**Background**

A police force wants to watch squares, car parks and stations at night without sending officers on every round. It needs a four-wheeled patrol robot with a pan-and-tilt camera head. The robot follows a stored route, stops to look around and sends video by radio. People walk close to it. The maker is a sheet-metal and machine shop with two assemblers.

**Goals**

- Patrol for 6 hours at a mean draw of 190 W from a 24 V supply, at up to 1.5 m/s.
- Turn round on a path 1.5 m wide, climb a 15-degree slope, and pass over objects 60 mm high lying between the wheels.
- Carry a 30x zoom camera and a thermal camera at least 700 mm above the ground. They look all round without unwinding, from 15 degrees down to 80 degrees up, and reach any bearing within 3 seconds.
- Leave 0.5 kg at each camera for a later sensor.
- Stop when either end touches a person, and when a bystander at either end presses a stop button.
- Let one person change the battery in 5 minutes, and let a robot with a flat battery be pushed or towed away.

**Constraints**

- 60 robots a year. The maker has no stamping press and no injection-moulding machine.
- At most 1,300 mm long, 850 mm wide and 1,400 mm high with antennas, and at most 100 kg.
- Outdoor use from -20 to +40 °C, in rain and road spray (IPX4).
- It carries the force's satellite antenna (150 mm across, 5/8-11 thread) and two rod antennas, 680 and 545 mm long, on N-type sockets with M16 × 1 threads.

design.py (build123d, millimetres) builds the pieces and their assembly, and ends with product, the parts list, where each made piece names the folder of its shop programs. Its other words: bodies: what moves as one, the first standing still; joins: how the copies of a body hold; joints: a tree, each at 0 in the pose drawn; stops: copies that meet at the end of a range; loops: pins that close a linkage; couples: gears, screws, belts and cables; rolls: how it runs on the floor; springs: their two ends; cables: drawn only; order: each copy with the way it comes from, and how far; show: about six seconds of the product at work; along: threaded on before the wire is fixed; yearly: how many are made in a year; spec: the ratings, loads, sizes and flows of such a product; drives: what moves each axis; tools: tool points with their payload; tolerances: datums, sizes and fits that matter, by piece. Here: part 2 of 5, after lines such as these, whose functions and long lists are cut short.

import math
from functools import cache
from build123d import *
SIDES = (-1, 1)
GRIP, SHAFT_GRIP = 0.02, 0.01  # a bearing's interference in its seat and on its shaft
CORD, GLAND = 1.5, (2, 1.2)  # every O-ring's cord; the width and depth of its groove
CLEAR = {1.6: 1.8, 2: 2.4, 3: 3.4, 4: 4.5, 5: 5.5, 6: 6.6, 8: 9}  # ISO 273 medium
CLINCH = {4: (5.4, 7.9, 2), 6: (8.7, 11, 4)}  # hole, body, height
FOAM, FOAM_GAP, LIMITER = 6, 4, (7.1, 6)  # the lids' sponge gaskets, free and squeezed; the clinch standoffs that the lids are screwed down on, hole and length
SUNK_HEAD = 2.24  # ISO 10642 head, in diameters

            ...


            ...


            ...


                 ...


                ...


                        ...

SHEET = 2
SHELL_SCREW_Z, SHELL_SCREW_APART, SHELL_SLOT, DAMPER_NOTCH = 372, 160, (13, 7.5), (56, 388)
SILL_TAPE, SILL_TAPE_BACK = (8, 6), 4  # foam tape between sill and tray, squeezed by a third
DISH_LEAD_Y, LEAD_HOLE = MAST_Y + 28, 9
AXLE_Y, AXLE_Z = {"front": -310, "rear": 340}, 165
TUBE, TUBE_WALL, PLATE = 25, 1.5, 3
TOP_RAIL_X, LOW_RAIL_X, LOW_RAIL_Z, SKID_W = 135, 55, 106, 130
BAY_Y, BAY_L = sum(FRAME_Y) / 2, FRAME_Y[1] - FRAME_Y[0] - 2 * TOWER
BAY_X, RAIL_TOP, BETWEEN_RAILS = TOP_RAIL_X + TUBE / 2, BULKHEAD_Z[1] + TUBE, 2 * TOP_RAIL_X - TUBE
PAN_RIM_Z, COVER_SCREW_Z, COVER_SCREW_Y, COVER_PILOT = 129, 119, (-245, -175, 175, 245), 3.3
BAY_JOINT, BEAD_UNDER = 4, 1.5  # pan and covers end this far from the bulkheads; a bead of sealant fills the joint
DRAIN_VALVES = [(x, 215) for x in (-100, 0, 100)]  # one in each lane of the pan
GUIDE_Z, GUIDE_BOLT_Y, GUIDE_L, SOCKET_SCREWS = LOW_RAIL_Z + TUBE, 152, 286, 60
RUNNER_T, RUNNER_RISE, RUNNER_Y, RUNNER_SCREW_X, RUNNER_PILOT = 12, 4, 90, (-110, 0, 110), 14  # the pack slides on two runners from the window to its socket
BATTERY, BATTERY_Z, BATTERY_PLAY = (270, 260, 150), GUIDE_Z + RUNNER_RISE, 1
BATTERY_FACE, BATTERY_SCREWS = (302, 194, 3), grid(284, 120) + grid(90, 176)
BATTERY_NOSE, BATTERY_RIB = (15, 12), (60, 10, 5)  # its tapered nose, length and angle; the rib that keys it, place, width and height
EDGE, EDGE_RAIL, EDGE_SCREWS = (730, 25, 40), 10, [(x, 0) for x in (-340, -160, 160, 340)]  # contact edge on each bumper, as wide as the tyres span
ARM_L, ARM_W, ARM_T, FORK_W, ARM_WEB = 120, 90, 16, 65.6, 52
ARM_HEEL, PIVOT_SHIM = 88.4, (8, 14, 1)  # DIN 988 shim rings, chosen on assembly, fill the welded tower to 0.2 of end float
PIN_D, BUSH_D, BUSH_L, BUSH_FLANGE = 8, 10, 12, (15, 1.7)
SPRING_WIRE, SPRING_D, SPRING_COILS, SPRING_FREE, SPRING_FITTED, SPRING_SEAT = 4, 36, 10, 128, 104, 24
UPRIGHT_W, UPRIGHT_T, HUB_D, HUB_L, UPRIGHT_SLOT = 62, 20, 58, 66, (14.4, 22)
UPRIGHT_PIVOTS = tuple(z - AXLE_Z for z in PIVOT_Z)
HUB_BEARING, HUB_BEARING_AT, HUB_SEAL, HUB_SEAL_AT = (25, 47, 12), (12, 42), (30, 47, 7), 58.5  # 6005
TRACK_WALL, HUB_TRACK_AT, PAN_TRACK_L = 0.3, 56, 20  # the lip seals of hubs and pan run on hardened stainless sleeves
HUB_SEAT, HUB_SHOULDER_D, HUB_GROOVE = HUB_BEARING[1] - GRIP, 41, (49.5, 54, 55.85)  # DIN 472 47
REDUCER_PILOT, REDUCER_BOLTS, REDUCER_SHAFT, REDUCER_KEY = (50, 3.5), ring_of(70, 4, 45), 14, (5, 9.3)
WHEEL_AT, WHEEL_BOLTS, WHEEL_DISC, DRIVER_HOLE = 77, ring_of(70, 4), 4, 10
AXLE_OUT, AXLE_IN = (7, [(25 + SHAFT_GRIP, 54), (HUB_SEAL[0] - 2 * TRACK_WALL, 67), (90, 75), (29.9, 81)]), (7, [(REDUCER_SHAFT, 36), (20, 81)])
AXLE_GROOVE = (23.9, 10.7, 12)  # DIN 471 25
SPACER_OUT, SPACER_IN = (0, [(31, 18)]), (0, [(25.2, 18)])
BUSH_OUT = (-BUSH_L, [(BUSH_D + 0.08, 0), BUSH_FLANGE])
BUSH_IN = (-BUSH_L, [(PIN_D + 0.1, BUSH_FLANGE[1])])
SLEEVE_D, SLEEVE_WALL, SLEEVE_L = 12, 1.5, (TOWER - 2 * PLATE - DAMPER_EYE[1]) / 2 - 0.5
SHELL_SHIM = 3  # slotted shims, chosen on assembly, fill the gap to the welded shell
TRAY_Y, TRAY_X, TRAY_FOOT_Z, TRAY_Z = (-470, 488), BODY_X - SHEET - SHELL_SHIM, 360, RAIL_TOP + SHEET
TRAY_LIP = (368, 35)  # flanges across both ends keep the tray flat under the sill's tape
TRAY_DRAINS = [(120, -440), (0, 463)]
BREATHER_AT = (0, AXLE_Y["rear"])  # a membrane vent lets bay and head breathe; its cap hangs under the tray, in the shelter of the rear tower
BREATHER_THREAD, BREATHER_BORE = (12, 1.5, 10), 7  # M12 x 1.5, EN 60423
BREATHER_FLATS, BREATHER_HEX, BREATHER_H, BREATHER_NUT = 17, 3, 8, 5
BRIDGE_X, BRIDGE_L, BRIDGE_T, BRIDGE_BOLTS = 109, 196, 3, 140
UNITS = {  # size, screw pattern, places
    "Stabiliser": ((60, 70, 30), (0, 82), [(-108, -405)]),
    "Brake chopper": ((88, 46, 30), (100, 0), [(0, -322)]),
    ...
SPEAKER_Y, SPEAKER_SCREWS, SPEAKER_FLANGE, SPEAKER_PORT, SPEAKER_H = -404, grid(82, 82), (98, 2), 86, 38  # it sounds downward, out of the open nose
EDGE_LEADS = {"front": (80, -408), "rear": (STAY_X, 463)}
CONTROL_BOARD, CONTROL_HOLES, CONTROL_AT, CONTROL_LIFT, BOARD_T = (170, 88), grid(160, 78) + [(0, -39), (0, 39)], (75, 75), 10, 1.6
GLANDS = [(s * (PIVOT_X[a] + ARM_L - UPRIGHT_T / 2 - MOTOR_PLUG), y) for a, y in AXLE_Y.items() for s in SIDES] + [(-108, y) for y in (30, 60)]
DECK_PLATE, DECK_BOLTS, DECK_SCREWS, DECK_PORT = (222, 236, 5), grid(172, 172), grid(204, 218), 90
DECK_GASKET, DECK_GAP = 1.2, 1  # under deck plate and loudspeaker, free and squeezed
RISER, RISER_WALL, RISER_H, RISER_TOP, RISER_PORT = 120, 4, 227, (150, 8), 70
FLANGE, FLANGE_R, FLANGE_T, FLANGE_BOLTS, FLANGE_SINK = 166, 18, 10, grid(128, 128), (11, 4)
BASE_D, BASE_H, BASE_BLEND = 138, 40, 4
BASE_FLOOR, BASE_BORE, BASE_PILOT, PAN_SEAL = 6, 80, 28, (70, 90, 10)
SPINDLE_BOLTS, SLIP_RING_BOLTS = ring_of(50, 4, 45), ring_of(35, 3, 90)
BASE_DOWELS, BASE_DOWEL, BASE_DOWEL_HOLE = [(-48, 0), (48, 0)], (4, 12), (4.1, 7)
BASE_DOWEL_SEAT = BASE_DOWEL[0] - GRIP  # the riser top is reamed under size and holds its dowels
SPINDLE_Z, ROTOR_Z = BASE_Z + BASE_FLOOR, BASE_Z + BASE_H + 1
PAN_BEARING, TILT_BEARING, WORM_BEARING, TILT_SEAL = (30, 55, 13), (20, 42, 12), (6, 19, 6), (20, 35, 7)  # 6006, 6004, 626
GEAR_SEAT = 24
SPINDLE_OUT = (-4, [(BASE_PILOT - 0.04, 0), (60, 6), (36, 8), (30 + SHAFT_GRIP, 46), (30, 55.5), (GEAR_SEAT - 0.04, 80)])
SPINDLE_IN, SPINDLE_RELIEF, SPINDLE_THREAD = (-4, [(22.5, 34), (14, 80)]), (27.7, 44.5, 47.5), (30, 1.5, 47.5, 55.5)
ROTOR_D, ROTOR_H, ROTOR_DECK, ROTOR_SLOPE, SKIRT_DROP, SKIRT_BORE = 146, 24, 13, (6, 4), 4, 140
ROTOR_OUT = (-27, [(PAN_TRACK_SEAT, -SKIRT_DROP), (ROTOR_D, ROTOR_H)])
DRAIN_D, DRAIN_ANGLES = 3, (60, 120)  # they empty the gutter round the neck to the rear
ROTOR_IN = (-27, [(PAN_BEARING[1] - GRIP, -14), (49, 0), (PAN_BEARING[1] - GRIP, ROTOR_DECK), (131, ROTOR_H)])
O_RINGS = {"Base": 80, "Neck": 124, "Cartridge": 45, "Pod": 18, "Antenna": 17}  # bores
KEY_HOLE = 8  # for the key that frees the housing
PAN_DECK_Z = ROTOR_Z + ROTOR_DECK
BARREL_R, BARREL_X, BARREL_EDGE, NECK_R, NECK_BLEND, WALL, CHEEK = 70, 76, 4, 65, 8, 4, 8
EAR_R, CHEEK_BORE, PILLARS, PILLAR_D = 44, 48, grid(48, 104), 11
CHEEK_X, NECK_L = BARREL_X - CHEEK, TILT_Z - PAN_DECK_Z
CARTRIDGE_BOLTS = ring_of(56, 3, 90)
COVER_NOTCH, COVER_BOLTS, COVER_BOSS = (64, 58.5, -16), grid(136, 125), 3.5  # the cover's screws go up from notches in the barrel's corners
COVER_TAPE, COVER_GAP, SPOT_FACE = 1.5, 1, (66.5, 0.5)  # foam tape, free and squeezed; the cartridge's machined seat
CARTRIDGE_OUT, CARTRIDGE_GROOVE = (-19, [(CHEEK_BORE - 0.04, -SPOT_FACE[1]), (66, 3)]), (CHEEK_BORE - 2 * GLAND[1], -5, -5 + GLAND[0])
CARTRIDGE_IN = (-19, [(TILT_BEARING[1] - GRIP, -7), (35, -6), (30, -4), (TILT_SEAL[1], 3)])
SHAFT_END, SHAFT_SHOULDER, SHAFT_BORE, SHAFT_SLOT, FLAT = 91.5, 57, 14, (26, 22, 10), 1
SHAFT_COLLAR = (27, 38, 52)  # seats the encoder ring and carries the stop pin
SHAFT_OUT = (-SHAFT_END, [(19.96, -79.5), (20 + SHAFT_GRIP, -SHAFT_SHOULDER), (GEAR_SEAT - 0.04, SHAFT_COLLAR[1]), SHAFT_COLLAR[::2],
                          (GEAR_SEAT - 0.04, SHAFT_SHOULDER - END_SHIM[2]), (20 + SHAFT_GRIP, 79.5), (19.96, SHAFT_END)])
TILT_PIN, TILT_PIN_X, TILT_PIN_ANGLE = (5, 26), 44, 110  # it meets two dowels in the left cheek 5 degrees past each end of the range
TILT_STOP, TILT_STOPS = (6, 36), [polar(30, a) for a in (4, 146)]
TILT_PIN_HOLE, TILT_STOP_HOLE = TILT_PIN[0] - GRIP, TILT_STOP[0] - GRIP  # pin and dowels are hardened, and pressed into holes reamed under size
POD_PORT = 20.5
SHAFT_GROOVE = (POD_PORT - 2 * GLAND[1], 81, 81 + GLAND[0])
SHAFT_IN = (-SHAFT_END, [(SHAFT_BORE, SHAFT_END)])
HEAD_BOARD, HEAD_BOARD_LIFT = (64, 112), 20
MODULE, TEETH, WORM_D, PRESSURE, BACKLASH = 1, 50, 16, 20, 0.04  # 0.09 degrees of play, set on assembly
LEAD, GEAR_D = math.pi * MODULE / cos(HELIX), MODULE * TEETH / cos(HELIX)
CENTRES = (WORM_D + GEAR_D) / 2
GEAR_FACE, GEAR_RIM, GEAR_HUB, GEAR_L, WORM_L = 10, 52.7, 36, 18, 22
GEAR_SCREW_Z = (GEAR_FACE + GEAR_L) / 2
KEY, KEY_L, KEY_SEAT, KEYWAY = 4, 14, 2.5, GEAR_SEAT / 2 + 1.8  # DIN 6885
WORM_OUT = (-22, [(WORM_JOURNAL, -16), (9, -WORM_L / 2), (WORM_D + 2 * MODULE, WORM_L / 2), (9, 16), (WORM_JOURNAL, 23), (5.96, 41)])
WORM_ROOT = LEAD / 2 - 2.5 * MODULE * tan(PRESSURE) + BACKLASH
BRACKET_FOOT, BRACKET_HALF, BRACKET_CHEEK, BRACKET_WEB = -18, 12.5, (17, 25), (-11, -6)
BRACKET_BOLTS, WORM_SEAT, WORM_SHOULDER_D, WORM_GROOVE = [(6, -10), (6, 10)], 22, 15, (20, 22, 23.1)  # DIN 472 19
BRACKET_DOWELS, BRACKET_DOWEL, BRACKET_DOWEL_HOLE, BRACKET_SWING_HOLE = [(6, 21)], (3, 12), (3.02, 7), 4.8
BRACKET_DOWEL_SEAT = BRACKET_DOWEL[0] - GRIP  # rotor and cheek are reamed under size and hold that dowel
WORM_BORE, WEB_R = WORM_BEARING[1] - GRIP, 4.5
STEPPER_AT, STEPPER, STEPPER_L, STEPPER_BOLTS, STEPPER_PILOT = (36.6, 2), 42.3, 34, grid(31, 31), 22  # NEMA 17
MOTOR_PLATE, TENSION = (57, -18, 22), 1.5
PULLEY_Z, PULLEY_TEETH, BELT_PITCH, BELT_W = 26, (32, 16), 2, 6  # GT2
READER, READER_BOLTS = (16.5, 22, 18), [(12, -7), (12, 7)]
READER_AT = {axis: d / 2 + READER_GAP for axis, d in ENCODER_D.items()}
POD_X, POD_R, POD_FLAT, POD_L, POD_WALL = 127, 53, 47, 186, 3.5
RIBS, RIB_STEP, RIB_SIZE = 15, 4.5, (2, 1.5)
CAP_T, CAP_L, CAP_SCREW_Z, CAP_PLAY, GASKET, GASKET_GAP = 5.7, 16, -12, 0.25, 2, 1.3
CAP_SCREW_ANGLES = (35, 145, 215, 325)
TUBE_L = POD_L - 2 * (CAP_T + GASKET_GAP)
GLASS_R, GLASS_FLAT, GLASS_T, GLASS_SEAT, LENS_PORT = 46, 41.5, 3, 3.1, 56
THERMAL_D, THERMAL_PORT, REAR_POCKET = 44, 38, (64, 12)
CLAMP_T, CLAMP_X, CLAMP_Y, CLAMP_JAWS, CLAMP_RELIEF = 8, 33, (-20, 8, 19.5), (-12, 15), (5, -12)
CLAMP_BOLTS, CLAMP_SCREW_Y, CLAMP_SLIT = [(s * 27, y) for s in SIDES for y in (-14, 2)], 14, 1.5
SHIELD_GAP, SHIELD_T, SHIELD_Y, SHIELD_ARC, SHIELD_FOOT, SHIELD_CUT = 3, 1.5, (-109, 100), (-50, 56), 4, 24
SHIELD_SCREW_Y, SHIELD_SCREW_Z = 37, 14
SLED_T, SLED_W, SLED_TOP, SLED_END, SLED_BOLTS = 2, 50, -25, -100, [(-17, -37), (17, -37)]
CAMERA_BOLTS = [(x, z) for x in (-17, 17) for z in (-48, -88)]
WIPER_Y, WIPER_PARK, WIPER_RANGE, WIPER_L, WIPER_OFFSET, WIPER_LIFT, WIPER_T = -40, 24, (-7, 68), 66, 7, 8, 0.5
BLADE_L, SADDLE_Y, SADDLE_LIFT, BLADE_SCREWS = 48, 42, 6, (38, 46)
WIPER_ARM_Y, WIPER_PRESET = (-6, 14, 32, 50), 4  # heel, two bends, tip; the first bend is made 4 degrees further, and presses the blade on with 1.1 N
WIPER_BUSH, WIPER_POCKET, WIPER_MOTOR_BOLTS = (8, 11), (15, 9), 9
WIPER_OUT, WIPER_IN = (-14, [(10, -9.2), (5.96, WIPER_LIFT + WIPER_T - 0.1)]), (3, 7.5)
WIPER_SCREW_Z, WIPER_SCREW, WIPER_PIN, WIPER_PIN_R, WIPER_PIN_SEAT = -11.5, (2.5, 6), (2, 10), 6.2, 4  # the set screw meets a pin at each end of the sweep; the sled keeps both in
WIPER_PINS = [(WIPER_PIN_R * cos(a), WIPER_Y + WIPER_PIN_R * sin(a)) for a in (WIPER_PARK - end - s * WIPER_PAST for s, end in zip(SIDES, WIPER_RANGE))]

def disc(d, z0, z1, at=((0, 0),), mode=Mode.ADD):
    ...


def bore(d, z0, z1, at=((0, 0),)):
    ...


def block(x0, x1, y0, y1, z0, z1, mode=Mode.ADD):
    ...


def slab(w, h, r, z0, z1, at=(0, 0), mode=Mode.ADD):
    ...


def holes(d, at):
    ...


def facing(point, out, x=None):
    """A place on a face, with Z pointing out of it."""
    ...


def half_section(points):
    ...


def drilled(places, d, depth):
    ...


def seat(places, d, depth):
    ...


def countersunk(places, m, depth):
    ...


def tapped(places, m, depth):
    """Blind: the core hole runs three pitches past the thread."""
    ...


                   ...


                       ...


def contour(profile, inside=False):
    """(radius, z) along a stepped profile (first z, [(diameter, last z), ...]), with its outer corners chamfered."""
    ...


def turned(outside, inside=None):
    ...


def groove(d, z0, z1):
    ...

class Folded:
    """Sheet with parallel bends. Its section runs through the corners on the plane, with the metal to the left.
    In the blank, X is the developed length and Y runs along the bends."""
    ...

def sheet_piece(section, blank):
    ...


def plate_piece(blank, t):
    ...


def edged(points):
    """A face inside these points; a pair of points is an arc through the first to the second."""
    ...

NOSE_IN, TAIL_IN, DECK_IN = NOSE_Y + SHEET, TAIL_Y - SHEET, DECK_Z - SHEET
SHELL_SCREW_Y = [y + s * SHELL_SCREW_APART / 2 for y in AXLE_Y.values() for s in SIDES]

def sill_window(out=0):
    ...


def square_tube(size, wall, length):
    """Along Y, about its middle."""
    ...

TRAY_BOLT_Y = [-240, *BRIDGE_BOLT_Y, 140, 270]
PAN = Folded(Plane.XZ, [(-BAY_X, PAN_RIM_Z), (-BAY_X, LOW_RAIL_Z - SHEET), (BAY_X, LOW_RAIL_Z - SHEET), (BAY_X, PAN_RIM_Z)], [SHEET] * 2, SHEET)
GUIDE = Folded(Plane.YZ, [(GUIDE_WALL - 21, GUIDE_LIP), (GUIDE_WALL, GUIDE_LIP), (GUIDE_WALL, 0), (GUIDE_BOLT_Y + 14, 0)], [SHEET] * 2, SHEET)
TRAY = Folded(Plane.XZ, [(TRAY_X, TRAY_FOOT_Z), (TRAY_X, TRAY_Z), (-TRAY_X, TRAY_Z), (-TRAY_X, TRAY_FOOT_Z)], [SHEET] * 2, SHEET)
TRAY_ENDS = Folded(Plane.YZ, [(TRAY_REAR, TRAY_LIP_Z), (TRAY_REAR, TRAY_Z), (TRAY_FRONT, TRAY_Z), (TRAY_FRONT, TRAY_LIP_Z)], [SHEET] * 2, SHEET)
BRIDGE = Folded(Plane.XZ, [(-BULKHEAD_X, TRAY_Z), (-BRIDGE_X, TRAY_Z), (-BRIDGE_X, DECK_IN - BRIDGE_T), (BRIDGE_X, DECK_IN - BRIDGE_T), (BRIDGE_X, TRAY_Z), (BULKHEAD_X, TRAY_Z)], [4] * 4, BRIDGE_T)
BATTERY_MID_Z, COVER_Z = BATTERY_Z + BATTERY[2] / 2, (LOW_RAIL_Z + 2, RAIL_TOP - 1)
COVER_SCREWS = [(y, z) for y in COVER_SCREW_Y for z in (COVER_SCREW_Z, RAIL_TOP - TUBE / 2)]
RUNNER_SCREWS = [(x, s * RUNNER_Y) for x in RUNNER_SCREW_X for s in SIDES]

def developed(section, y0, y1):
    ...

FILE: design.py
def belly_pan_blank():
    with BuildSketch() as blank:
        developed(PAN, BAY_JOINT - BAY_L / 2, BAY_L / 2 - BAY_JOINT)
        holes(CLEAR[6], [(PAN.at(x, LOW_RAIL_Z), y) for x, y in grid(2 * LOW_RAIL_X, 2 * GUIDE_BOLT_Y)])
        holes(COVER_PILOT, [(PAN.at(s * BAY_X, COVER_SCREW_Z), y) for s in SIDES for y in COVER_SCREW_Y])
        holes(CLEAR[4], [(PAN.at(x, LOW_RAIL_Z), y) for x, y in RUNNER_SCREWS])
        holes(LEAD_HOLE, [(PAN.at(x, LOW_RAIL_Z), y) for x, y in DRAIN_VALVES])
    return blank.sketch


def battery_window(z):
    with Locations((0, z)):
        RectangleRounded(BATTERY[1] + 2 * BATTERY_PLAY, BATTERY[2] + 2 * BATTERY_PLAY, SHEET, mode=Mode.SUBTRACT)
        with Locations((BATTERY_RIB[0], BATTERY[2] / 2)):
            RectangleRounded(BATTERY_RIB[1] + 4 * BATTERY_PLAY, 2 * (BATTERY_RIB[2] + BATTERY_PLAY), 1, mode=Mode.SUBTRACT)
    holes(LIMITER[0], around((0, z), BATTERY_SCREWS))


def bay_cover_blank(battery):
    with BuildSketch() as blank:
        with Locations((0, sum(COVER_Z) / 2)):
            RectangleRounded(BAY_L - 2 * BAY_JOINT, COVER_Z[1] - COVER_Z[0], 2)
        holes(CLEAR[4], COVER_SCREWS)
        if battery:
            battery_window(BATTERY_MID_Z)
        else:
            holes(CLEAR[4], [(s * SOCKET_SCREWS / 2, BATTERY_MID_Z) for s in SIDES])
    return blank.sketch


def battery_gasket_blank():
    with BuildSketch() as blank:
        RectangleRounded(*BATTERY_FACE[:2], 6)
        battery_window(0)
    return blank.sketch


def battery_guide_blank():
    with BuildSketch() as blank:
        developed(GUIDE, -GUIDE_L / 2, GUIDE_L / 2)
        holes(CLINCH[6][0], [(GUIDE.at(GUIDE_BOLT_Y, 0), s * LOW_RAIL_X) for s in SIDES])
        with Locations((GUIDE.at(BATTERY[1] / 2, BATTERY[2] / 2), 0)):
            RectangleRounded(BATTERY[2] - 60, GUIDE_L - 60, 15, mode=Mode.SUBTRACT)
    return blank.sketch


def battery_runner_blank():
    with BuildSketch() as blank:
        Rectangle(GUIDE_L, TUBE + RUNNER_RISE, align=(Align.CENTER, Align.MIN))
        chamfer(blank.vertices().group_by(Axis.Y)[-1], 2)
        with Locations(*[(s * LOW_RAIL_X, 0) for s in SIDES]):
            RectangleRounded(TUBE + 1, 2 * TUBE, 2, mode=Mode.SUBTRACT)
    return blank.sketch


RUNNER_PILOTS = [facing((x, 0, RUNNER_T / 2), (0, -1, 0)) for x in RUNNER_SCREW_X]


def make_battery_runner():
    with BuildPart() as runner:
        extrude(battery_runner_blank(), amount=RUNNER_T, dir=(0, 0, 1))
        drilled(RUNNER_PILOTS, COVER_PILOT, RUNNER_PILOT)
    return runner.part


def unit_screws(name):
    return sorted(set(grid(*UNITS[name][1])))


UNIT_SCREWS = {name: [p for at in places for p in around(at, unit_screws(name))] for name, (_, _, places) in UNITS.items()}
TRAY_NUTS = [p for at in UNIT_SCREWS.values() for p in at] + around((0, SPEAKER_Y), SPEAKER_SCREWS)


def tray_blank():
    top = lambda x, y: (TRAY.at(x, TRAY_Z), y)
    with BuildSketch() as blank:
        developed(TRAY, *TRAY_Y)
        with Locations(*[(s, y) for s in (0, TRAY.length) for y in AXLE_Y.values()]):
            RectangleRounded(2 * (DAMPER_NOTCH[1] - TRAY_FOOT_Z), DAMPER_NOTCH[0], 10, mode=Mode.SUBTRACT)
        holes(CLINCH[6][0], [(TRAY.at(s * TRAY_X, SHELL_SCREW_Z), y) for s in SIDES for y in SHELL_SCREW_Y])
        holes(CLEAR[6], [top(s * TOP_RAIL_X, y) for s in SIDES for y in TRAY_BOLT_Y])
        holes(CLINCH[4][0], [top(*at) for at in TRAY_NUTS])
        holes(SPEAKER_PORT, [top(0, SPEAKER_Y)])
        holes(LEAD_HOLE, [top(*at) for at in (*EDGE_LEADS.values(), *TRAY_DRAINS)])
        holes(LEAD_HOLE, [(TRAY.at(s * TRAY_X, RAIL_TOP - TUBE / 2), BAY_Y + y) for s in SIDES for y in COVER_SCREW_Y])  # a driver reaches the covers' upper screws
        holes(4.2, [top(*at) for at in around(CONTROL_AT, CONTROL_HOLES)])  # M3 clinch standoffs
        holes(CABLE_GLAND_D + 0.2, [top(*at) for at in GLANDS])
        holes(BREATHER_THREAD[0] + 0.2, [top(*BREATHER_AT)])
    return blank.sketch


def make_tray():
    with BuildSketch() as strip:
        developed(TRAY_ENDS, -TRAY_LIP[0] / 2, TRAY_LIP[0] / 2)
    with BuildPart() as tray:
        add(TRAY_ENDS.fold(strip.sketch))
        block(-TRAY_X, TRAY_X, *TRAY_Y, TRAY_FOOT_Z, TRAY_Z, Mode.SUBTRACT)  # leaves the two end flanges
        add(TRAY.fold(tray_blank()))
    return tray.part


def head_bridge_blank():
    top = lambda x, y: (BRIDGE.at(x, DECK_IN), y)
    with BuildSketch() as blank:
        developed(BRIDGE, -BRIDGE_L / 2, BRIDGE_L / 2)
        holes(DECK_PORT, [top(0, 0)])
        holes(CLINCH[6][0], [top(*at) for at in DECK_BOLTS])
        holes(CLEAR[6], [(BRIDGE.at(x, TRAY_Z), y) for x, y in grid(2 * TOP_RAIL_X, BRIDGE_BOLTS)])
        with Locations(*[(sum(BRIDGE.flats[i][:2]) / 2, 0) for i in (1, 3)]):
            RectangleRounded(84, BRIDGE_L - 90, 20, mode=Mode.SUBTRACT)
    return blank.sketch


def speaker_gasket_blank():
    with BuildSketch() as blank:
        RectangleRounded(SPEAKER_FLANGE[0], SPEAKER_FLANGE[0], 8)
        holes(SPEAKER_PORT, [(0, 0)])
        holes(CLEAR[4], SPEAKER_SCREWS)
    return blank.sketch


def make_speaker_gasket(): return plate_piece(speaker_gasket_blank(), DECK_GASKET)
def make_belly_pan(): return sheet_piece(PAN, belly_pan_blank())
def make_battery_cover(): return plate_piece(bay_cover_blank(True), SHEET)
def make_socket_cover(): return plate_piece(bay_cover_blank(False), SHEET)
def make_battery_guide(): return sheet_piece(GUIDE, battery_guide_blank())
def make_battery_gasket(): return plate_piece(battery_gasket_blank(), FOAM)
def make_head_bridge(): return sheet_piece(BRIDGE, head_bridge_blank())


def board_blank(size, at):
    with BuildSketch() as blank:
        RectangleRounded(*size, 2)
        holes(3.2, at)
    return blank.sketch


def make_control_board(): return plate_piece(board_blank(CONTROL_BOARD, CONTROL_HOLES), BOARD_T)
def make_head_board(): return plate_piece(board_blank(HEAD_BOARD, PILLARS), BOARD_T)


# Suspension and hubs

def wishbone_outline():
    half = [(-ARM_T / 2, ARM_HEEL / 2), (ARM_T, ARM_HEEL / 2), (ARM_L - ARM_WEB, ARM_W / 2), (ARM_L + ARM_T / 2, ARM_W / 2)]
    return edged(half + [(x, -y) for x, y in half[::-1]])


def wishbone_plan():
    end, outline = ARM_T / 2, wishbone_outline()
    with BuildSketch() as plan:
        add(outline)
        with Locations((ARM_L, 0)):
            RectangleRounded(2 * ARM_WEB, FORK_W, 10, mode=Mode.SUBTRACT)
        with Locations(((ARM_L - ARM_WEB + end - 10) / 2, 0)):
            RectangleRounded(ARM_L - ARM_WEB - end - 14, FORK_W, 10, mode=Mode.SUBTRACT)
    return plan.sketch


ARM_CORNER = 3


def make_wishbone():
    with BuildPart() as arm:
        extrude(wishbone_plan(), amount=ARM_T / 2, both=True)
        ends = arm.edges().filter_by(Axis.Y).group_by(Axis.X)
        chamfer(ends[0] + ends[-1], ARM_CORNER)
        seat([facing((0, s * ARM_HEEL / 2, 0), (0, s, 0)) for s in SIDES], BUSH_D, ARM_HEEL / 2)
        seat([facing((ARM_L, s * ARM_W / 2, 0), (0, s, 0)) for s in SIDES], PIN_D + 0.1, ARM_W / 2)
    return arm.part


def upright_plan(slot=True):
    low, high = UPRIGHT_PIVOTS[0] - UPRIGHT_T / 2, UPRIGHT_PIVOTS[1] + UPRIGHT_T / 2
    with BuildSketch() as plan:
        with Locations((0, (low + high) / 2)):
            RectangleRounded(UPRIGHT_W, high - low, 1)
        if slot:
            with Locations((0, high)):
                RectangleRounded(UPRIGHT_SLOT[0], 2 * UPRIGHT_SLOT[1], 5.5, mode=Mode.SUBTRACT)
    return plan.sketch


def make_upright():
    with BuildPart() as upright:
        extrude(upright_plan(), amount=UPRIGHT_T)
        disc(HUB_D, UPRIGHT_T, HUB_L)
        seat([Pos(0, 0, HUB_L)], HUB_SEAT, HUB_L - HUB_BEARING_AT[0])
        bore(*HUB_GROOVE)
        bore(HUB_SHOULDER_D, 0, HUB_L)
        seat(underneath([(0, 0)], 0), REDUCER_PILOT[0] + 0.05, REDUCER_PILOT[1])
        bore(CLEAR[5], 0, UPRIGHT_T, REDUCER_BOLTS)
        seat([facing((s * UPRIGHT_W / 2, y, UPRIGHT_T / 2), (s, 0, 0)) for s in SIDES for y in UPRIGHT_PIVOTS], BUSH_D, UPRIGHT_W / 2)
    return upright.part


def make_stub_axle():
    with BuildPart() as axle:
        revolve(turned(AXLE_OUT, AXLE_IN), Axis.Z)
        groove(*AXLE_GROOVE)
        block(0, REDUCER_KEY[1], -REDUCER_KEY[0] / 2, REDUCER_KEY[0] / 2, 0, 40, Mode.SUBTRACT)  # DIN 6885 keyway
        bore(8, 60, WHEEL_AT, WHEEL_BOLTS)
        bore(DRIVER_HOLE, 60, WHEEL_AT, REDUCER_BOLTS)  # the key reaches the reducer's screws through these
    return axle.part


def turned_piece(outside, inside=None):
    with BuildPart() as piece:
        revolve(turned(outside, inside), Axis.Z)
    return piece.part


def make_ring(bore_d, d, length, z=0):
    with BuildPart() as ring:
        disc(d, z, z + length)
        bore(bore_d, z, z + length)
    return ring.part


def make_bearing_spacer(): return turned_piece(SPACER_OUT, SPACER_IN)
def make_pivot_bush(): return turned_piece(BUSH_OUT, BUSH_IN)
def make_damper_sleeve(): return make_ring(SLEEVE_D - 2 * SLEEVE_WALL, SLEEVE_D, SLEEVE_L)
def make_spring(): return make_ring(SPRING_D - 2 * SPRING_WIRE, SPRING_D, SPRING_FITTED)


# Riser and head

def deck_plate_blank():
    with BuildSketch() as blank:
        RectangleRounded(*DECK_PLATE[:2], 8)
        holes(DECK_PORT, [(0, 0)])
        holes(CLEAR[6], DECK_BOLTS)
        holes(CLEAR[4], DECK_SCREWS)
    return blank.sketch


def riser_top_blank():
    with BuildSketch() as blank:
        RectangleRounded(RISER_TOP[0], RISER_TOP[0], 11)
        holes(RISER_PORT, [(0, 0)])
    return blank.sketch


def make_deck_plate():
    return plate_piece(deck_plate_blank(), DECK_PLATE[2])


def make_deck_gasket():
    return plate_piece(deck_plate_blank(), DECK_GASKET)


def make_riser():
    with BuildPart() as riser:
        square_tube(RISER, RISER_WALL, RISER_H)
    return riser.part


def make_riser_top():
    with BuildPart() as top:
        extrude(riser_top_blank(), amount=RISER_TOP[1])
        bore(6, 0, RISER_TOP[1], FLANGE_BOLTS)
        bore(BASE_DOWEL_SEAT, 0, RISER_TOP[1], BASE_DOWELS)
    return top.part


def face_groove(ring, z0, z1):
    middle, half = (O_RINGS[ring] + CORD) / 2, GLAND[0] / 2
    revolve(half_section([(middle - half, z0), (middle + half, z0), (middle + half, z1), (middle - half, z1)]), Axis.Z, mode=Mode.SUBTRACT)


def make_head_base():
    with BuildPart() as base:
        with BuildSketch():
            RectangleRounded(FLANGE, FLANGE, FLANGE_R)
        extrude(amount=FLANGE_T)
        disc(BASE_D, FLANGE_T, BASE_H)
        fillet([e for e in base.edges().filter_by(GeomType.CIRCLE).group_by(Axis.Z)[1] if abs(e.radius - BASE_D / 2) < 0.1], BASE_BLEND)
        seat([Pos(0, 0, BASE_H)], *PAN_SEAL[1:])
        bore(BASE_BORE, BASE_FLOOR, BASE_H)
        seat([Pos(0, 0, BASE_FLOOR)], BASE_PILOT, BASE_FLOOR)
        bore(CLEAR[6], 0, FLANGE_T, FLANGE_BOLTS)
        drilled(on_top(FLANGE_BOLTS, FLANGE_T), *FLANGE_SINK)
        countersunk(underneath(SPINDLE_BOLTS, 0), 4, BASE_FLOOR)
        bore(3, 0, BASE_FLOOR, SLIP_RING_BOLTS)
        bore(KEY_HOLE, 0, BASE_H, PILLARS)
        drilled(underneath(BASE_DOWELS, 0), *BASE_DOWEL_HOLE)
        face_groove("Base", 0, GLAND[1])
    return base.part


PAN_WORM_Z = PAN_DECK_Z - BRACKET_FOOT
PAN_GEAR_Z, TILT_GEAR_X = PAN_WORM_Z - GEAR_FACE / 2, -CHEEK_X - BRACKET_FOOT - GEAR_FACE / 2
SPINDLE_FLAT_Z, SHAFT_FLAT_X, FLAT_W = PAN_GEAR_Z + GEAR_SCREW_Z - SPINDLE_Z, TILT_GEAR_X + GEAR_SCREW_Z, 6
SPINDLE_KEY_Z, SHAFT_KEY_X = PAN_GEAR_Z + GEAR_L / 2 - SPINDLE_Z, TILT_GEAR_X + GEAR_L / 2


def key_seat(out, z):
    with BuildSketch(Plane(Vector(*out) * (GEAR_SEAT / 2 - KEY_SEAT) + (0, 0, z), (0, 0, 1), out)) as outline:
        SlotOverall(KEY_L, KEY)
    extrude(outline.sketch, amount=KEY, dir=out, mode=Mode.SUBTRACT)


def make_pan_spindle():
    with BuildPart() as spindle:
        revolve(turned(SPINDLE_OUT, SPINDLE_IN), Axis.Z)
        groove(*SPINDLE_RELIEF)
        bore(4, 0, 6, SPINDLE_BOLTS)
        block(-GEAR_SEAT, FLAT - GEAR_SEAT / 2, -10, 10, SPINDLE_FLAT_Z - FLAT_W / 2, SPINDLE_FLAT_Z + FLAT_W / 2, Mode.SUBTRACT)
        key_seat((1, 0, 0), SPINDLE_KEY_Z)
    return spindle.part


ROTOR_READER_BOLTS, ROTOR_SINK = [(-READER_AT["pan"] - r, y) for r, y in READER_BOLTS], {4: (8, 6), 3: (7, 6)}
ROTOR_BRACKET_BOLTS, ROTOR_DOWELS = around((CENTRES, 0), BRACKET_BOLTS), around((CENTRES, 0), BRACKET_DOWELS)
ROTOR_HOLES = [(4, CLEAR[4], PILLARS), (4, BRACKET_SWING_HOLE, ROTOR_BRACKET_BOLTS), (3, CLEAR[3], ROTOR_READER_BOLTS)]  # screw, hole, places
ROTOR_DRAINS = [facing((*polar(ROTOR_D / 2, a), ROTOR_DECK + DRAIN_D / 2 + 0.1), (*polar(1, a), 0)) for a in DRAIN_ANGLES]


def rotor_contour():
    return contour(ROTOR_OUT)[:-2] + [(ROTOR_D / 2, ROTOR_H - ROTOR_SLOPE[1]), (ROTOR_D / 2 - ROTOR_SLOPE[0], ROTOR_H)]


def make_pan_rotor():
    with BuildPart() as rotor:
        revolve(half_section(rotor_contour() + contour(ROTOR_IN, True)[::-1]), Axis.Z)
        boss, skirt = PAN_SEAL[0] / 2, SKIRT_BORE / 2
        revolve(half_section([(boss, -SKIRT_DROP), (skirt, -SKIRT_DROP), (skirt, 0), (boss, 0)]), Axis.Z, mode=Mode.SUBTRACT)  # inside the rain skirt
        face_groove("Neck", ROTOR_DECK - GLAND[1], ROTOR_DECK)
        for m, d, at in ROTOR_HOLES:
            bore(d, 0, ROTOR_DECK, at)
            drilled(underneath(at, 0), *ROTOR_SINK[m])
        bore(BRACKET_DOWEL_SEAT, 0, ROTOR_DECK, ROTOR_DOWELS)
        drilled(ROTOR_DRAINS, DRAIN_D, ROTOR_D / 2 - NECK_R)
    return rotor.part


def on_cheek(side, at, x=BARREL_X):
    return [facing((side * x, y, z), (side, 0, 0)) for y, z in at]


CHEEK_BRACKET_BOLTS, CHEEK_SINK = [(y, -CENTRES - v) for v, y in BRACKET_BOLTS], (8, 5)  # in the right cheek
CHEEK_READER_BOLTS = [(-READER_AT["tilt"] - r, z) for r, z in READER_BOLTS]  # in the left one
CHEEK_DOWELS = {-1: (BRACKET_DOWEL_SEAT, [(y, -CENTRES - v) for v, y in BRACKET_DOWELS]), 1: (TILT_STOP_HOLE, TILT_STOPS)}
PILLAR_THREADS = (9, 8)


def barrel():
    with BuildPart() as drum:
        Cylinder(BARREL_R, 2 * BARREL_X, rotation=(0, 90, 0))
        fillet(drum.edges().filter_by(GeomType.CIRCLE), BARREL_EDGE)
    return drum.part


def along_tilt_axis(r, x0, x1, mode=Mode.ADD):
    with Locations(((x0 + x1) / 2, 0, 0)):
        Cylinder(r, abs(x1 - x0), rotation=(0, 90, 0), mode=mode)


def trough():
    with BuildPart() as hollow:
        along_tilt_axis(BARREL_R - WALL, -CHEEK_X, CHEEK_X)
        fillet(hollow.edges().filter_by(GeomType.CIRCLE), 2)
    return hollow.part


def corners_of_barrel(wall, z0, z1):
    """The notches for the cover's screws, or with a wall the bosses behind them."""
    with BuildPart() as corners:
        for at in grid(2 * (COVER_NOTCH[0] + 15), 2 * (COVER_NOTCH[1] + 15)):
            slab(2 * (15 + wall), 2 * (15 + wall), 2 + wall, z0, z1, at)
    return corners.part


def housing_casting():
    with BuildPart() as casting:
        add(barrel())
        disc(2 * NECK_R, -NECK_L, 0)
        fillet([e for e in casting.edges() if e.geom_type not in (GeomType.CIRCLE, GeomType.LINE)], NECK_BLEND)
        split(bisect_by=Plane.XY, keep=Keep.BOTTOM)
        for s in SIDES:
            along_tilt_axis(EAR_R, s * CHEEK_X, s * BARREL_X)
        add(trough(), mode=Mode.SUBTRACT)
        bore(2 * (NECK_R - WALL), -NECK_L, 0)
        disc(PILLAR_D, -NECK_L, 0, PILLARS)
        for x, y in PILLARS:  # webs from the pillars to the wall
            with Locations(Rot(0, 0, math.degrees(math.atan2(y, x)))):
                block(math.hypot(x, y), NECK_R - WALL + 1, -PILLAR_D / 2, PILLAR_D / 2, -NECK_L, 0)
        add(corners_of_barrel(COVER_BOSS, -BARREL_R, 0) & barrel())
        add(corners_of_barrel(0, -BARREL_R, COVER_NOTCH[2]), mode=Mode.SUBTRACT)
    return casting.part


def make_head_housing():
    with BuildPart() as housing:
        add(housing_casting())
        tapped(underneath(PILLARS, -NECK_L), 4, PILLAR_THREADS[0])
        tapped(on_top(PILLARS, 0), 3, PILLAR_THREADS[1])
        bore(CLEAR[3], COVER_NOTCH[2], 0, COVER_BOLTS)
        for s in SIDES:
            drilled(on_cheek(s, [(0, 0)]), *SPOT_FACE)
            seat(on_cheek(s, [(0, 0)], BARREL_X - SPOT_FACE[1]), CHEEK_BORE, CHEEK)
            drilled(on_cheek(s, CARTRIDGE_BOLTS), 3, CHEEK)
            drilled(on_cheek(s, CHEEK_DOWELS[s][1]), CHEEK_DOWELS[s][0], CHEEK)
        drilled(on_cheek(-1, CHEEK_BRACKET_BOLTS), BRACKET_SWING_HOLE, CHEEK)
        drilled(on_cheek(-1, CHEEK_BRACKET_BOLTS), *CHEEK_SINK)
        countersunk(on_cheek(1, CHEEK_READER_BOLTS), 3, CHEEK)
    return housing.part


def make_head_cover():
    inside, lip = BARREL_R - WALL, COVER_NOTCH[0] - COVER_BOSS - 1
    with BuildPart() as cover:
        add(barrel())
        add(trough(), mode=Mode.SUBTRACT)
        add(corners_of_barrel(COVER_BOSS, 0, BARREL_R) & barrel())
        along_tilt_axis(EAR_R + COVER_GAP, -BARREL_X, BARREL_X, Mode.SUBTRACT)
        split(bisect_by=Plane.XY.offset(COVER_GAP), keep=Keep.TOP)
        disc(6.5, 0, COVER_GAP, COVER_BOLTS)  # lands that limit the tape's squeeze
        drilled(underneath(COVER_BOLTS, 0), 4, 6)
        for s in SIDES:  # lips that lap the seam
            block(-lip, lip, s * (inside - 3), s * (inside - 0.8), -5, 6)
            block(-lip, lip, s * (inside - 3), s * (inside + 1), COVER_GAP, 6)
    return cover.part


def make_bearing_cartridge():
    with BuildPart() as cartridge:
        revolve(turned(CARTRIDGE_OUT, CARTRIDGE_IN), Axis.Z)
        groove(*CARTRIDGE_GROOVE)
        countersunk(on_top(CARTRIDGE_BOLTS, 3), 3, 3 + SPOT_FACE[1])
    return cartridge.part


TILT_PIN_MOUTH = facing((*polar(SHAFT_COLLAR[0] / 2, TILT_PIN_ANGLE), TILT_PIN_X), (*polar(1, TILT_PIN_ANGLE), 0))

def make_tilt_shaft():
    """Along Z; the gear's flat faces Y and its key -Y, and the cable slot faces X."""
    with BuildPart() as shaft:
        revolve(turned(SHAFT_OUT, SHAFT_IN), Axis.Z)
        block(-10, 10, GEAR_SEAT / 2 - FLAT, GEAR_SEAT, SHAFT_FLAT_X - FLAT_W / 2, SHAFT_FLAT_X + FLAT_W / 2, Mode.SUBTRACT)
        key_seat((0, -1, 0), SHAFT_KEY_X)
        drilled([TILT_PIN_MOUTH], TILT_PIN_HOLE, SHAFT_COLLAR[0] / 2)
        for s in SIDES:
            groove(SHAFT_GROOVE[0], s * SHAFT_GROOVE[1], s * SHAFT_GROOVE[2])
        with BuildSketch(Plane.YZ):
            with Locations((0, SHAFT_SLOT[0])):
                SlotOverall(*SHAFT_SLOT[1:], rotation=90)
        extrude(amount=GEAR_SEAT, mode=Mode.SUBTRACT)
    return shaft.part


def bracket_plan(motor):
    foot, half, (end, low, high) = BRACKET_FOOT, BRACKET_HALF, MOTOR_PLATE
    with BuildSketch() as plan:
        if motor:
            Polygon((foot, -half), (half - 2, -half), (half + 4, low), (end, low), (end, high), (half + 4, high), (half - 6, half), (foot, half), align=None)
            fillet(plan.vertices().filter_by_position(Axis.X, 0, end), 5)
        else:
            Polygon((foot, -half), (half, -half), (half, half), (foot, half), align=None)
            fillet(plan.vertices().group_by(Axis.X)[-1], 5)
    return plan.sketch


def bracket_foot(at):
    return [facing((BRACKET_FOOT, v, z), (-1, 0, 0)) for v, z in at]


def make_drive_bracket():
    near, far = BRACKET_CHEEK
    with BuildPart() as bracket:
        extrude(Pos(0, 0, near) * bracket_plan(True), amount=far - near)
        extrude(Pos(0, 0, -far) * bracket_plan(False), amount=far - near)
        with BuildSketch(Plane.XZ.offset(-BRACKET_HALF)):
            with Locations((BRACKET_FOOT, 0)):
                Rectangle(BRACKET_WEB[0] - BRACKET_FOOT + WEB_R, 2 * near, align=(Align.MIN, Align.CENTER))
            RectangleRounded(-2 * BRACKET_WEB[0], 2 * near, WEB_R, mode=Mode.SUBTRACT)
        extrude(amount=BRACKET_HALF - BRACKET_WEB[1])
        seat([Pos(0, 0, far)], WORM_BORE, far + WORM_SEAT)
        bore(WORM_SHOULDER_D, -far, 0)
        bore(*WORM_GROOVE)
        with BuildSketch(Plane.XY.offset(near)):  # the stepper slides to tighten the belt
            with Locations(STEPPER_AT):
                SlotCenterToCenter(TENSION, STEPPER_PILOT + 0.2)
                with Locations(*STEPPER_BOLTS):
                    SlotCenterToCenter(TENSION, CLEAR[3])
        extrude(amount=far - near, mode=Mode.SUBTRACT)
        drilled(bracket_foot(BRACKET_BOLTS), 4, BRACKET_WEB[0] - BRACKET_FOOT)
        drilled(bracket_foot(BRACKET_DOWELS), *BRACKET_DOWEL_HOLE)
    return bracket.part


WORM_FLAT_Z = PULLEY_Z + 12


def make_worm():
    root, over = WORM_D / 2 - 1.25 * MODULE, 2.5 * MODULE
    wide = WORM_ROOT / 2 + over * tan(PRESSURE)
    gap = half_section([(root, -WORM_ROOT / 2), (root + over, -wide), (root + over, wide), (root, WORM_ROOT / 2)])
    turn = Solid.sweep(gap.face(), Wire([Edge.make_helix(LEAD, LEAD, WORM_D / 2)]), is_frenet=True)
    with BuildPart() as worm:
        revolve(turned(WORM_OUT), Axis.Z)
        for k in range(-5, 4):  # a gap faces the wheel, on -Y
            add(Pos(0, 0, (k + 0.25) * LEAD) * turn, mode=Mode.SUBTRACT)
        block(2.5, 4, -3, 3, WORM_FLAT_Z - FLAT_W / 2, WORM_FLAT_Z + FLAT_W, Mode.SUBTRACT)
    return worm.part


def tooth_gap(aside):
    """What the worm's thread sweeps out of the wheel, in a plane that lies so far aside of the middle."""
    def flank(r, side):
        def touched(a):
            depth = CENTRES - r * cos(a)
            thread = LEAD * math.atan2(aside, depth) / math.tau + side * (LEAD / 4 - (math.hypot(depth, aside) - WORM_D / 2) * tan(PRESSURE))
            return side * (a - math.degrees((r * sin(a) - thread) / (GEAR_D / 2)))
        return (*polar(r, side * max(touched(k / 10) for k in range(-350, 351))), GEAR_FACE / 2 + aside)

    root, top = CENTRES - math.sqrt((WORM_D / 2 + 1.25 * MODULE) ** 2 - aside ** 2), GEAR_RIM / 2 + 0.1
    low, high = ([flank(r, side) for r in (root, (root + top) / 2, top)] for side in SIDES)
    return Wire([Edge.make_three_point_arc(*low), Edge.make_line(low[-1], high[-1]), Edge.make_three_point_arc(*high[::-1]), Edge.make_line(high[0], low[0])])


def make_worm_wheel():
    """Throated, so that its teeth bear on the worm along lines. A tooth faces the worm, on X."""
    gap = Solid.make_loft([tooth_gap(k * (GEAR_FACE / 2 + 0.1) / 2) for k in range(-2, 3)])
    with BuildPart() as wheel:
        with BuildSketch(Plane.XZ):
            add(Plane.XZ.to_local_coords(turned((0, [(GEAR_RIM, GEAR_FACE), (GEAR_HUB, GEAR_L)]), (0, [(GEAR_SEAT, GEAR_L)]))))
            with Locations((CENTRES, GEAR_FACE / 2)):
                Circle(WORM_D / 2 - MODULE, mode=Mode.SUBTRACT)
        revolve(axis=Axis.Z)
        add([Rot(0, 0, 360 * (k + 0.5) / TEETH) * gap for k in range(TEETH)], mode=Mode.SUBTRACT)
        drilled([facing((-GEAR_HUB / 2, 0, GEAR_SCREW_Z), (-1, 0, 0))], 4, GEAR_HUB / 2)
        block(0, KEYWAY, -KEY / 2, KEY / 2, 0, GEAR_L, Mode.SUBTRACT)
    return wheel.part


# Pods

def pod_outline(inset=0, r=POD_R, flat=POD_FLAT, corner=4):
    with BuildSketch() as outline:
        Circle(r - inset)
        Rectangle(2 * (flat - inset), 2 * r, mode=Mode.INTERSECT)
        fillet([v for v in outline.vertices() if abs(abs(v.X) - flat + inset) < 0.01], corner)
    return outline.sketch


def pod_section():
    with BuildSketch() as section:
        add(pod_outline())
        with PolarLocations(POD_R - 0.5, RIBS, 270 - (RIBS - 1) * RIB_STEP / 2, RIBS * RIB_STEP):  # cooling ribs
            RectangleRounded(2 * RIB_SIZE[1] + 1, RIB_SIZE[0], 0.6)
        add(pod_outline(POD_WALL), mode=Mode.SUBTRACT)
    return section.sketch


def cap_outline():
    """The ribs run on over the caps as milled flutes"""
    first, quarter = 270 - RIBS * RIB_STEP / 2, RIB_STEP / 4
    wave = [polar(POD_R + RIB_SIZE[1] * (0, 0.5, 1, 0.5)[k % 4], first + k * quarter) for k in range(4 * RIBS + 1)]
    foot = lambda k: polar(POD_R + RIB_SIZE[1] / 9, first + k * quarter)
    flutes = [[foot(0.5), wave[1]], *([wave[k], wave[k + 1]] for k in range(2, 4 * RIBS - 1, 2)), [foot(4 * RIBS - 0.5), wave[-1]]]
    with BuildSketch() as outline:
        add(pod_outline())
        add(edged([(0, 0), polar(2 * POD_R, first), polar(2 * POD_R, first + RIBS * RIB_STEP)]), mode=Mode.SUBTRACT)
        add(edged([(0, 0), wave[0], *flutes]))
    return outline.sketch


def cap_screws_at(r, z):
    return [facing((*polar(r, a), z), (*polar(1, a), 0)) for a in CAP_SCREW_ANGLES]


CAP_SCREW_Y = POD_L / 2 + CAP_SCREW_Z
TUBE_SCREWS = [Location(Plane.XZ) * place for s in SIDES for place in cap_screws_at(POD_R, s * CAP_SCREW_Y)]
SHIELD_SCREWS = [p for s in SIDES for p in (((0, s * SHIELD_SCREW_Y, POD_R), (0, 0, 1)), ((POD_FLAT, s * SHIELD_SCREW_Y, SHIELD_SCREW_Z), (1, 0, 0)))]


def make_pod_tube():
    """Along Y, with the tilt shaft entering on -X."""
    with BuildPart() as tube:
        extrude(Plane.XZ * pod_section(), amount=TUBE_L / 2, both=True)
        seat(on_cheek(-1, [(0, 0)], POD_FLAT), POD_PORT, POD_WALL)
        countersunk(on_cheek(-1, CLAMP_BOLTS, POD_FLAT), 4, POD_WALL)
        countersunk(TUBE_SCREWS, 3, POD_WALL + 1)
        drilled([facing(*at) for at in SHIELD_SCREWS], 3, POD_WALL + 1)
    return tube.part


CAP_SPIGOT, CAP_THREAD, SLED_THREAD = POD_WALL + CAP_PLAY, 7.5, 8


def cap_body():
    extrude(cap_outline(), amount=CAP_T, dir=(0, 0, -1))
    extrude(pod_outline(CAP_SPIGOT), amount=-CAP_L)
    tapped(cap_screws_at(POD_R - CAP_SPIGOT, CAP_SCREW_Z), 3, CAP_THREAD)


def glass_outline(play=0):
    return pod_outline(-play, GLASS_R, GLASS_FLAT, 6)


def make_camera_cap():
    with BuildPart() as cap:
        cap_body()
        extrude(glass_outline(0.5), amount=-GLASS_SEAT, mode=Mode.SUBTRACT)
        bore(LENS_PORT, -CAP_L, 0)
        seat(on_top([(0, WIPER_Y)], -GLASS_SEAT), WIPER_BUSH[0], CAP_L)
        drilled(underneath([(0, WIPER_Y)], -CAP_L), WIPER_POCKET[0], CAP_L - WIPER_POCKET[1])
        drilled(underneath(WIPER_PINS, -WIPER_POCKET[1]), WIPER_PIN[0], WIPER_PIN_SEAT)
        tapped(underneath(SLED_BOLTS, -CAP_L), 3, SLED_THREAD)
    return cap.part


def make_thermal_cap():
    with BuildPart() as cap:
        cap_body()
        seat([Pos()], THERMAL_D + 0.2, GLASS_SEAT)
        bore(THERMAL_PORT, -CAP_L, 0)
        tapped(underneath(SLED_BOLTS, -CAP_L), 3, SLED_THREAD)
    return cap.part


def make_rear_cap():
    with BuildPart() as cap:
        cap_body()
        drilled(underneath([(0, 0)], -CAP_L), *REAR_POCKET)
    return cap.part


def pod_gasket_blank():
    with BuildSketch() as blank:
        add(pod_outline(0.3))
        add(pod_outline(POD_WALL), mode=Mode.SUBTRACT)
    return blank.sketch


def make_pod_gasket():
    return plate_piece(pod_gasket_blank(), GASKET)


CLAMP_MOUTHS = [facing((x, CLAMP_SCREW_Y, CLAMP_T / 2), (s, 0, 0)) for s, x in zip(SIDES, CLAMP_JAWS)]


def pod_clamp_plan(relief=True):
    (low, wing, top), (front, rear), (width, root) = CLAMP_Y, CLAMP_JAWS, CLAMP_RELIEF
    jaw = [(rear + width, wing), (rear + width, root), (rear, root)] if relief else [(rear, wing)]
    with BuildSketch() as plan:
        Polygon((-CLAMP_X, low), (CLAMP_X, low), (CLAMP_X, wing), *jaw, (rear, top), (front, top), (front, wing), (-CLAMP_X, wing), align=None)
        if relief:
            fillet(plan.vertices(), 2.2)
    return plan.sketch


def make_pod_clamp():
    """X points to the rear, Y up. Its rear jaw pinches the tilt shaft, so each pod's line of sight can be set."""
    with BuildPart() as clamp:
        extrude(pod_clamp_plan(), amount=CLAMP_T)
        seat(on_top([(0, 0)], CLAMP_T) + underneath([(0, 0)], 0), TILT_BEARING[0], CLAMP_T / 2)
        bore(4, 0, CLAMP_T, CLAMP_BOLTS)
        for mouth, d, x in zip(CLAMP_MOUTHS, (4, CLEAR[4]), CLAMP_JAWS):
            drilled([mouth], d, abs(x))
        block(-CLAMP_SLIT / 2, CLAMP_SLIT / 2, 0, CLAMP_Y[2], 0, CLAMP_T, Mode.SUBTRACT)
    return clamp.part


def shield_corners():
    r, (first, last), leg = POD_R + SHIELD_GAP, SHIELD_ARC, POD_FLAT + SHIELD_GAP
    peak = r / cos((last - first) / 2)
    return [(r * sin(first) - 2 * cos(first), r * cos(first) + 2 * sin(first)), (peak * sin((first + last) / 2), peak * cos((first + last) / 2)),
            (leg, (r - leg * sin(last)) / cos(last)), (leg, SHIELD_FOOT)]


SHIELD = Folded(Plane.XZ, shield_corners(), [POD_R + SHIELD_GAP, 3], SHIELD_T)
SLED = Folded(Plane.YZ, [(SLED_TOP, SLED_END), (SLED_TOP, -CAP_L), (WIPER_Y - 7, -CAP_L)], [SLED_T], SLED_T)


def sunshield_blank():
    (roll0, roll1, *_), leg, (front, rear) = SHIELD.bends[0], SHIELD.flats[2][0] + 1, SHIELD_Y
    crown = roll0 + (roll1 - roll0) * SHIELD_ARC[0] / (SHIELD_ARC[0] - SHIELD_ARC[1])
    with BuildSketch() as blank:
        Polygon((0, front), (leg, front), (SHIELD.length, front + SHIELD_CUT), (SHIELD.length, rear - SHIELD_CUT), (leg, rear), (0, rear), align=None)
        holes(CLEAR[3], [(s, e * SHIELD_SCREW_Y) for s in (crown, SHIELD.at(POD_FLAT + SHIELD_GAP, SHIELD_SCREW_Z)) for e in SIDES])
    return blank.sketch


def camera_sled_blank():
    half, flange = SLED_W / 2, lambda x, y: (SLED.at(y, -CAP_L), -x)
    with BuildSketch() as blank:
        Polygon((0, -half), flange(half, WIPER_Y), (SLED.length, -11), (SLED.length, 11), flange(-half, WIPER_Y), (0, half), align=None)
        fillet(blank.vertices(), 2)
        holes(CLEAR[3], [flange(*at) for at in SLED_BOLTS] + [(SLED.at(SLED_TOP, z), x) for x, z in CAMERA_BOLTS])
        holes(4.2, [flange(0, WIPER_Y)])
        holes(CLEAR[1.6], [flange(s * WIPER_MOTOR_BOLTS / 2, WIPER_Y) for s in SIDES])
    return blank.sketch


def make_left_sunshield(): return sheet_piece(SHIELD, sunshield_blank())
def make_right_sunshield(): return mirror(make_left_sunshield(), Plane.YZ)
def make_camera_sled(): return sheet_piece(SLED, camera_sled_blank())


WIPER_END, WIPER_FLAT, WIPER_THREAD = WIPER_OUT[1][-1][1], 2.2, 7.5


def make_wiper_shaft():
    with BuildPart() as shaft:
        revolve(turned(WIPER_OUT), Axis.Z)
        drilled(underneath([(0, 0)], WIPER_OUT[0]), WIPER_IN[0] + 0.05, WIPER_IN[1])
        tapped([Pos(0, 0, WIPER_END)], 3, WIPER_THREAD)
        for s in SIDES:
            block(s * WIPER_FLAT, s * 4, -4, 4, WIPER_LIFT, WIPER_END, Mode.SUBTRACT)
        drilled([facing((5, 0, WIPER_SCREW_Z), (1, 0, 0))], 2.5, 5)
    return shaft.part


WIPER_ARM = Folded(Plane.YZ, list(zip(WIPER_ARM_Y, (WIPER_LIFT, WIPER_LIFT, SADDLE_LIFT, SADDLE_LIFT))), [4 * WIPER_T] * 2, WIPER_T)


def wiper_arm_blank():
    shaft, near, far = WIPER_ARM.at(0, WIPER_LIFT), WIPER_OFFSET - 2.5, WIPER_OFFSET + 2.5
    with BuildSketch() as blank:
        Polygon((0, -5), (shaft + 5, -5), (shaft + 12, near), (WIPER_ARM.length, near), (WIPER_ARM.length, far), (0, far), align=None)
        fillet(blank.vertices(), 1.5)
        with BuildSketch(mode=Mode.SUBTRACT):  # on the shaft's flats
            with Locations((shaft, 0)):
                Circle(3.1)
                Rectangle(8, 2 * WIPER_FLAT + 0.2, mode=Mode.INTERSECT)
        holes(CLEAR[2] - 0.2, [(WIPER_ARM.at(y, SADDLE_LIFT), WIPER_OFFSET) for y in BLADE_SCREWS])
    return blank.sketch


def make_wiper_arm():
    return sheet_piece(WIPER_ARM, wiper_arm_blank())


# Bought parts, to their catalogue sizes

def hexagon(across, z0, z1, mode=Mode.ADD):
    with BuildSketch(Plane.XY.offset(z0)) as flats:
        RegularPolygon(across / 2, 6, major_radius=False)
    extrude(flats.sketch, amount=z1 - z0, mode=mode)


def make_screw(standard, m, length):
    key = {1.6: 1.5, 2: 1.5, 2.5: 2, 3: 2.5, 4: 3, 5: 4, 6: 5, 8: 6, 4.2: 3}[m]
    with BuildPart() as screw:
        top = {"ISO4762": m, "ISO7380": 0.55 * m, "ISO7045": 0.8 * m, "TAPPING": 3.5, "ISO4017": 5.3}.get(standard, 0)
        tip = 0.12 * m
        shank = [(0, -length), (m / 2 - tip, -length), (m / 2, tip - length)]
        if standard == "ISO4762":
            r = {1.6: 1.5, 3: 2.75, 4: 3.5, 5: 4.25, 6: 5}[m]
            head = [(m / 2, 0), (r, 0), (r, 0.9 * top), (r - 0.1 * m, top)]
        elif standard == "ISO10642":
            head = [(m / 2, (1 - SUNK_HEAD) * m / 2), (SUNK_HEAD * m / 2, 0)]
        elif standard in ("ISO4026", "ISO4017"):
            head = [(m / 2, 0)]
        else:
            r = {2: 2, 3: 2.85, 4: 3.8, 4.2: 4, 5: 4.75, 6: 5.25}[m]
            head = [(m / 2, 0), (r, 0), (r, 0.15 * top), [(0.78 * r, 0.7 * top), (0.45 * r, top)]]
        revolve(Plane.XZ * edged([*shank, *head, (0, 0 if standard == "ISO4017" else top)]), Axis.Z)
        if standard == "ISO4017":
            hexagon(13, 0, top)
        else:
            hexagon(key * {"ISO4762": 1, "ISO4026": 0.6}.get(standard, 0.8), top - 0.4 * m, top, Mode.SUBTRACT)
    return screw.part


def make_nut(m, across, height, flange=0):
    with BuildPart() as nut:
        hexagon(across, 0, height)
        if flange:
            disc(flange, 0, 1.2)
        bore(m, 0, height)
    return nut.part


def make_clinch_nut(m):
    shank, d, height = CLINCH[m]
    with BuildPart() as nut:
        disc(d, 0, height)
        disc(shank, -0.9, 0)
        bore(m, -1, height)
    return nut.part


def make_shoulder_screw(length):  # ISO 7379
    with BuildPart() as screw:
        revolve(turned((-length - 11, [(6, -length), (PIN_D - 0.02, 0), (13, 5.5)])), Axis.Z)
        hexagon(4, 2.5, 5.5, Mode.SUBTRACT)
    return screw.part


def make_dowel(d, length):  # ISO 2338, or ISO 8734 where hardened
    with BuildPart() as dowel:
        disc(d, 0, length)
        chamfer(dowel.edges().filter_by(GeomType.CIRCLE), d / 10)
    return dowel.part


def make_seal_track(d, length):
    return make_ring(d - 2 * (TRACK_WALL + GRIP), d, length)


def make_shell_shim():
    with BuildPart() as shim:
        slab(20, 30, 2, 0, SHELL_SHIM, (0, -5))
        slab(7, 27, 3.4, 0, SHELL_SHIM, (0, 10), Mode.SUBTRACT)
    return shim.part


def make_sill_tape():
    return plate_piece(sill_window(SILL_TAPE_BACK + SILL_TAPE[0]) - sill_window(SILL_TAPE_BACK), SILL_TAPE[1])


def make_edge_rail():
    with BuildPart() as rail:
        slab(*EDGE[:2], 1, 0, EDGE_RAIL)
        bore(4, 0, UNIT_THREAD, EDGE_SCREWS)
    return rail.part


def make_contact_edge():
    length, width, height = EDGE
    with BuildPart() as edge:
        with BuildSketch(Plane.YZ):
            add(edged([(-width / 2, EDGE_RAIL), (width / 2, EDGE_RAIL), (width / 2, height - width / 2), [(0, height), (-width / 2, height - width / 2)]]))
        extrude(amount=length / 2, both=True)
    return edge.part


def make_bearing(size, outer):
    d, outside, width = size
    split_d = d + 0.318 * (outside - d)
    return turned_piece((0, [(outside if outer else split_d, width)]), (0, [(split_d + 0.6 if outer else d, width)]))


def make_lip_seal(d, outside, width):  # DIN 3760
    r, big = d / 2, outside / 2 + 0.1  # the rubber jacket is oversize
    with BuildPart() as seal:
        revolve(half_section([(big, 0), (big, width), (r + 0.6, width), (r + 0.6, width / 2), (r - 0.15, 1.5), (r + 0.8, 0.5), (r + 2.4, 0.5),
                              (r + 2.4, width - 1.6), (big - 1.6, width - 1.6), (big - 1.6, 0)]), Axis.Z)
    return seal.part


def make_circlip(inner, outer, t):
    with BuildPart() as clip:
        disc(outer, 0, t)
        bore(inner, 0, t)
        block(0, outer, -0.06 * outer, 0.06 * outer, 0, t, Mode.SUBTRACT)
    return clip.part


def make_o_ring(name):
    with BuildPart() as ring:
        Torus((O_RINGS[name] + CORD) / 2, CORD / 2)
    return ring.part


def make_key():
    with BuildPart() as key:
        with BuildSketch():
            SlotOverall(KEY_L, KEY)
        extrude(amount=KEY)
    return key.part


def make_cover_tape():
    """Laid round the housing's rim and over its ears."""
    with BuildPart() as tape:
        with BuildSketch():
            RectangleRounded(2 * BARREL_X - 3, 2 * BARREL_R - 1, 5)
            RectangleRounded(2 * BARREL_X - 9, 2 * BARREL_R - 7, 2, mode=Mode.SUBTRACT)
        extrude(amount=BARREL_R, both=True)
        with BuildSketch(Plane.YZ):
            for s, mode in ((1, Mode.ADD), (-1, Mode.SUBTRACT)):
                face = (COVER_GAP + s * COVER_TAPE) / 2
                Circle(EAR_R + face, mode=mode)
                with Locations((0, face)):
                    Rectangle(3 * BARREL_R, BARREL_R, align=(Align.CENTER, Align.MAX), mode=mode)
        extrude(amount=BARREL_X, both=True, mode=Mode.INTERSECT)
    return tape.part


def make_grommet(hole, inside):
    r, way = hole / 2, inside / 2
    with BuildPart() as grommet:
        revolve(half_section([(way, -SHEET - 2), (r, -SHEET - 2), (r + 1, -SHEET), (r, -SHEET), (r, 0), (r + 3, 0), (r + 2, 2), (way, 2)]), Axis.Z)
    return grommet.part


def make_drain_valve():
    """Its flap is drawn shut."""
    r = LEAD_HOLE / 2
    with BuildPart() as valve:
        revolve(half_section([(0, -SHEET - 2), (r, -SHEET - 2), (r + 1, -SHEET), (r, -SHEET), (r, 0), (r + 1.5, 0), (r + 1, 0.5), (r - 1.5, 0.5), (r - 1.5, -SHEET - 1.5), (0, -SHEET - 1.5)]), Axis.Z)
    return valve.part


def make_breather():
    """Its membrane, its O-ring and the slots under its cap aren't drawn"""
    d, _, length = BREATHER_THREAD
    with BuildPart() as vent:
        revolve(turned((-length, [(d, BREATHER_HEX / 2), (BREATHER_FLATS - 1, BREATHER_H)])), Axis.Z)
        hexagon(BREATHER_FLATS, 0, BREATHER_HEX)
        bore(BREATHER_BORE, -length, BREATHER_HEX)
    return vent.part
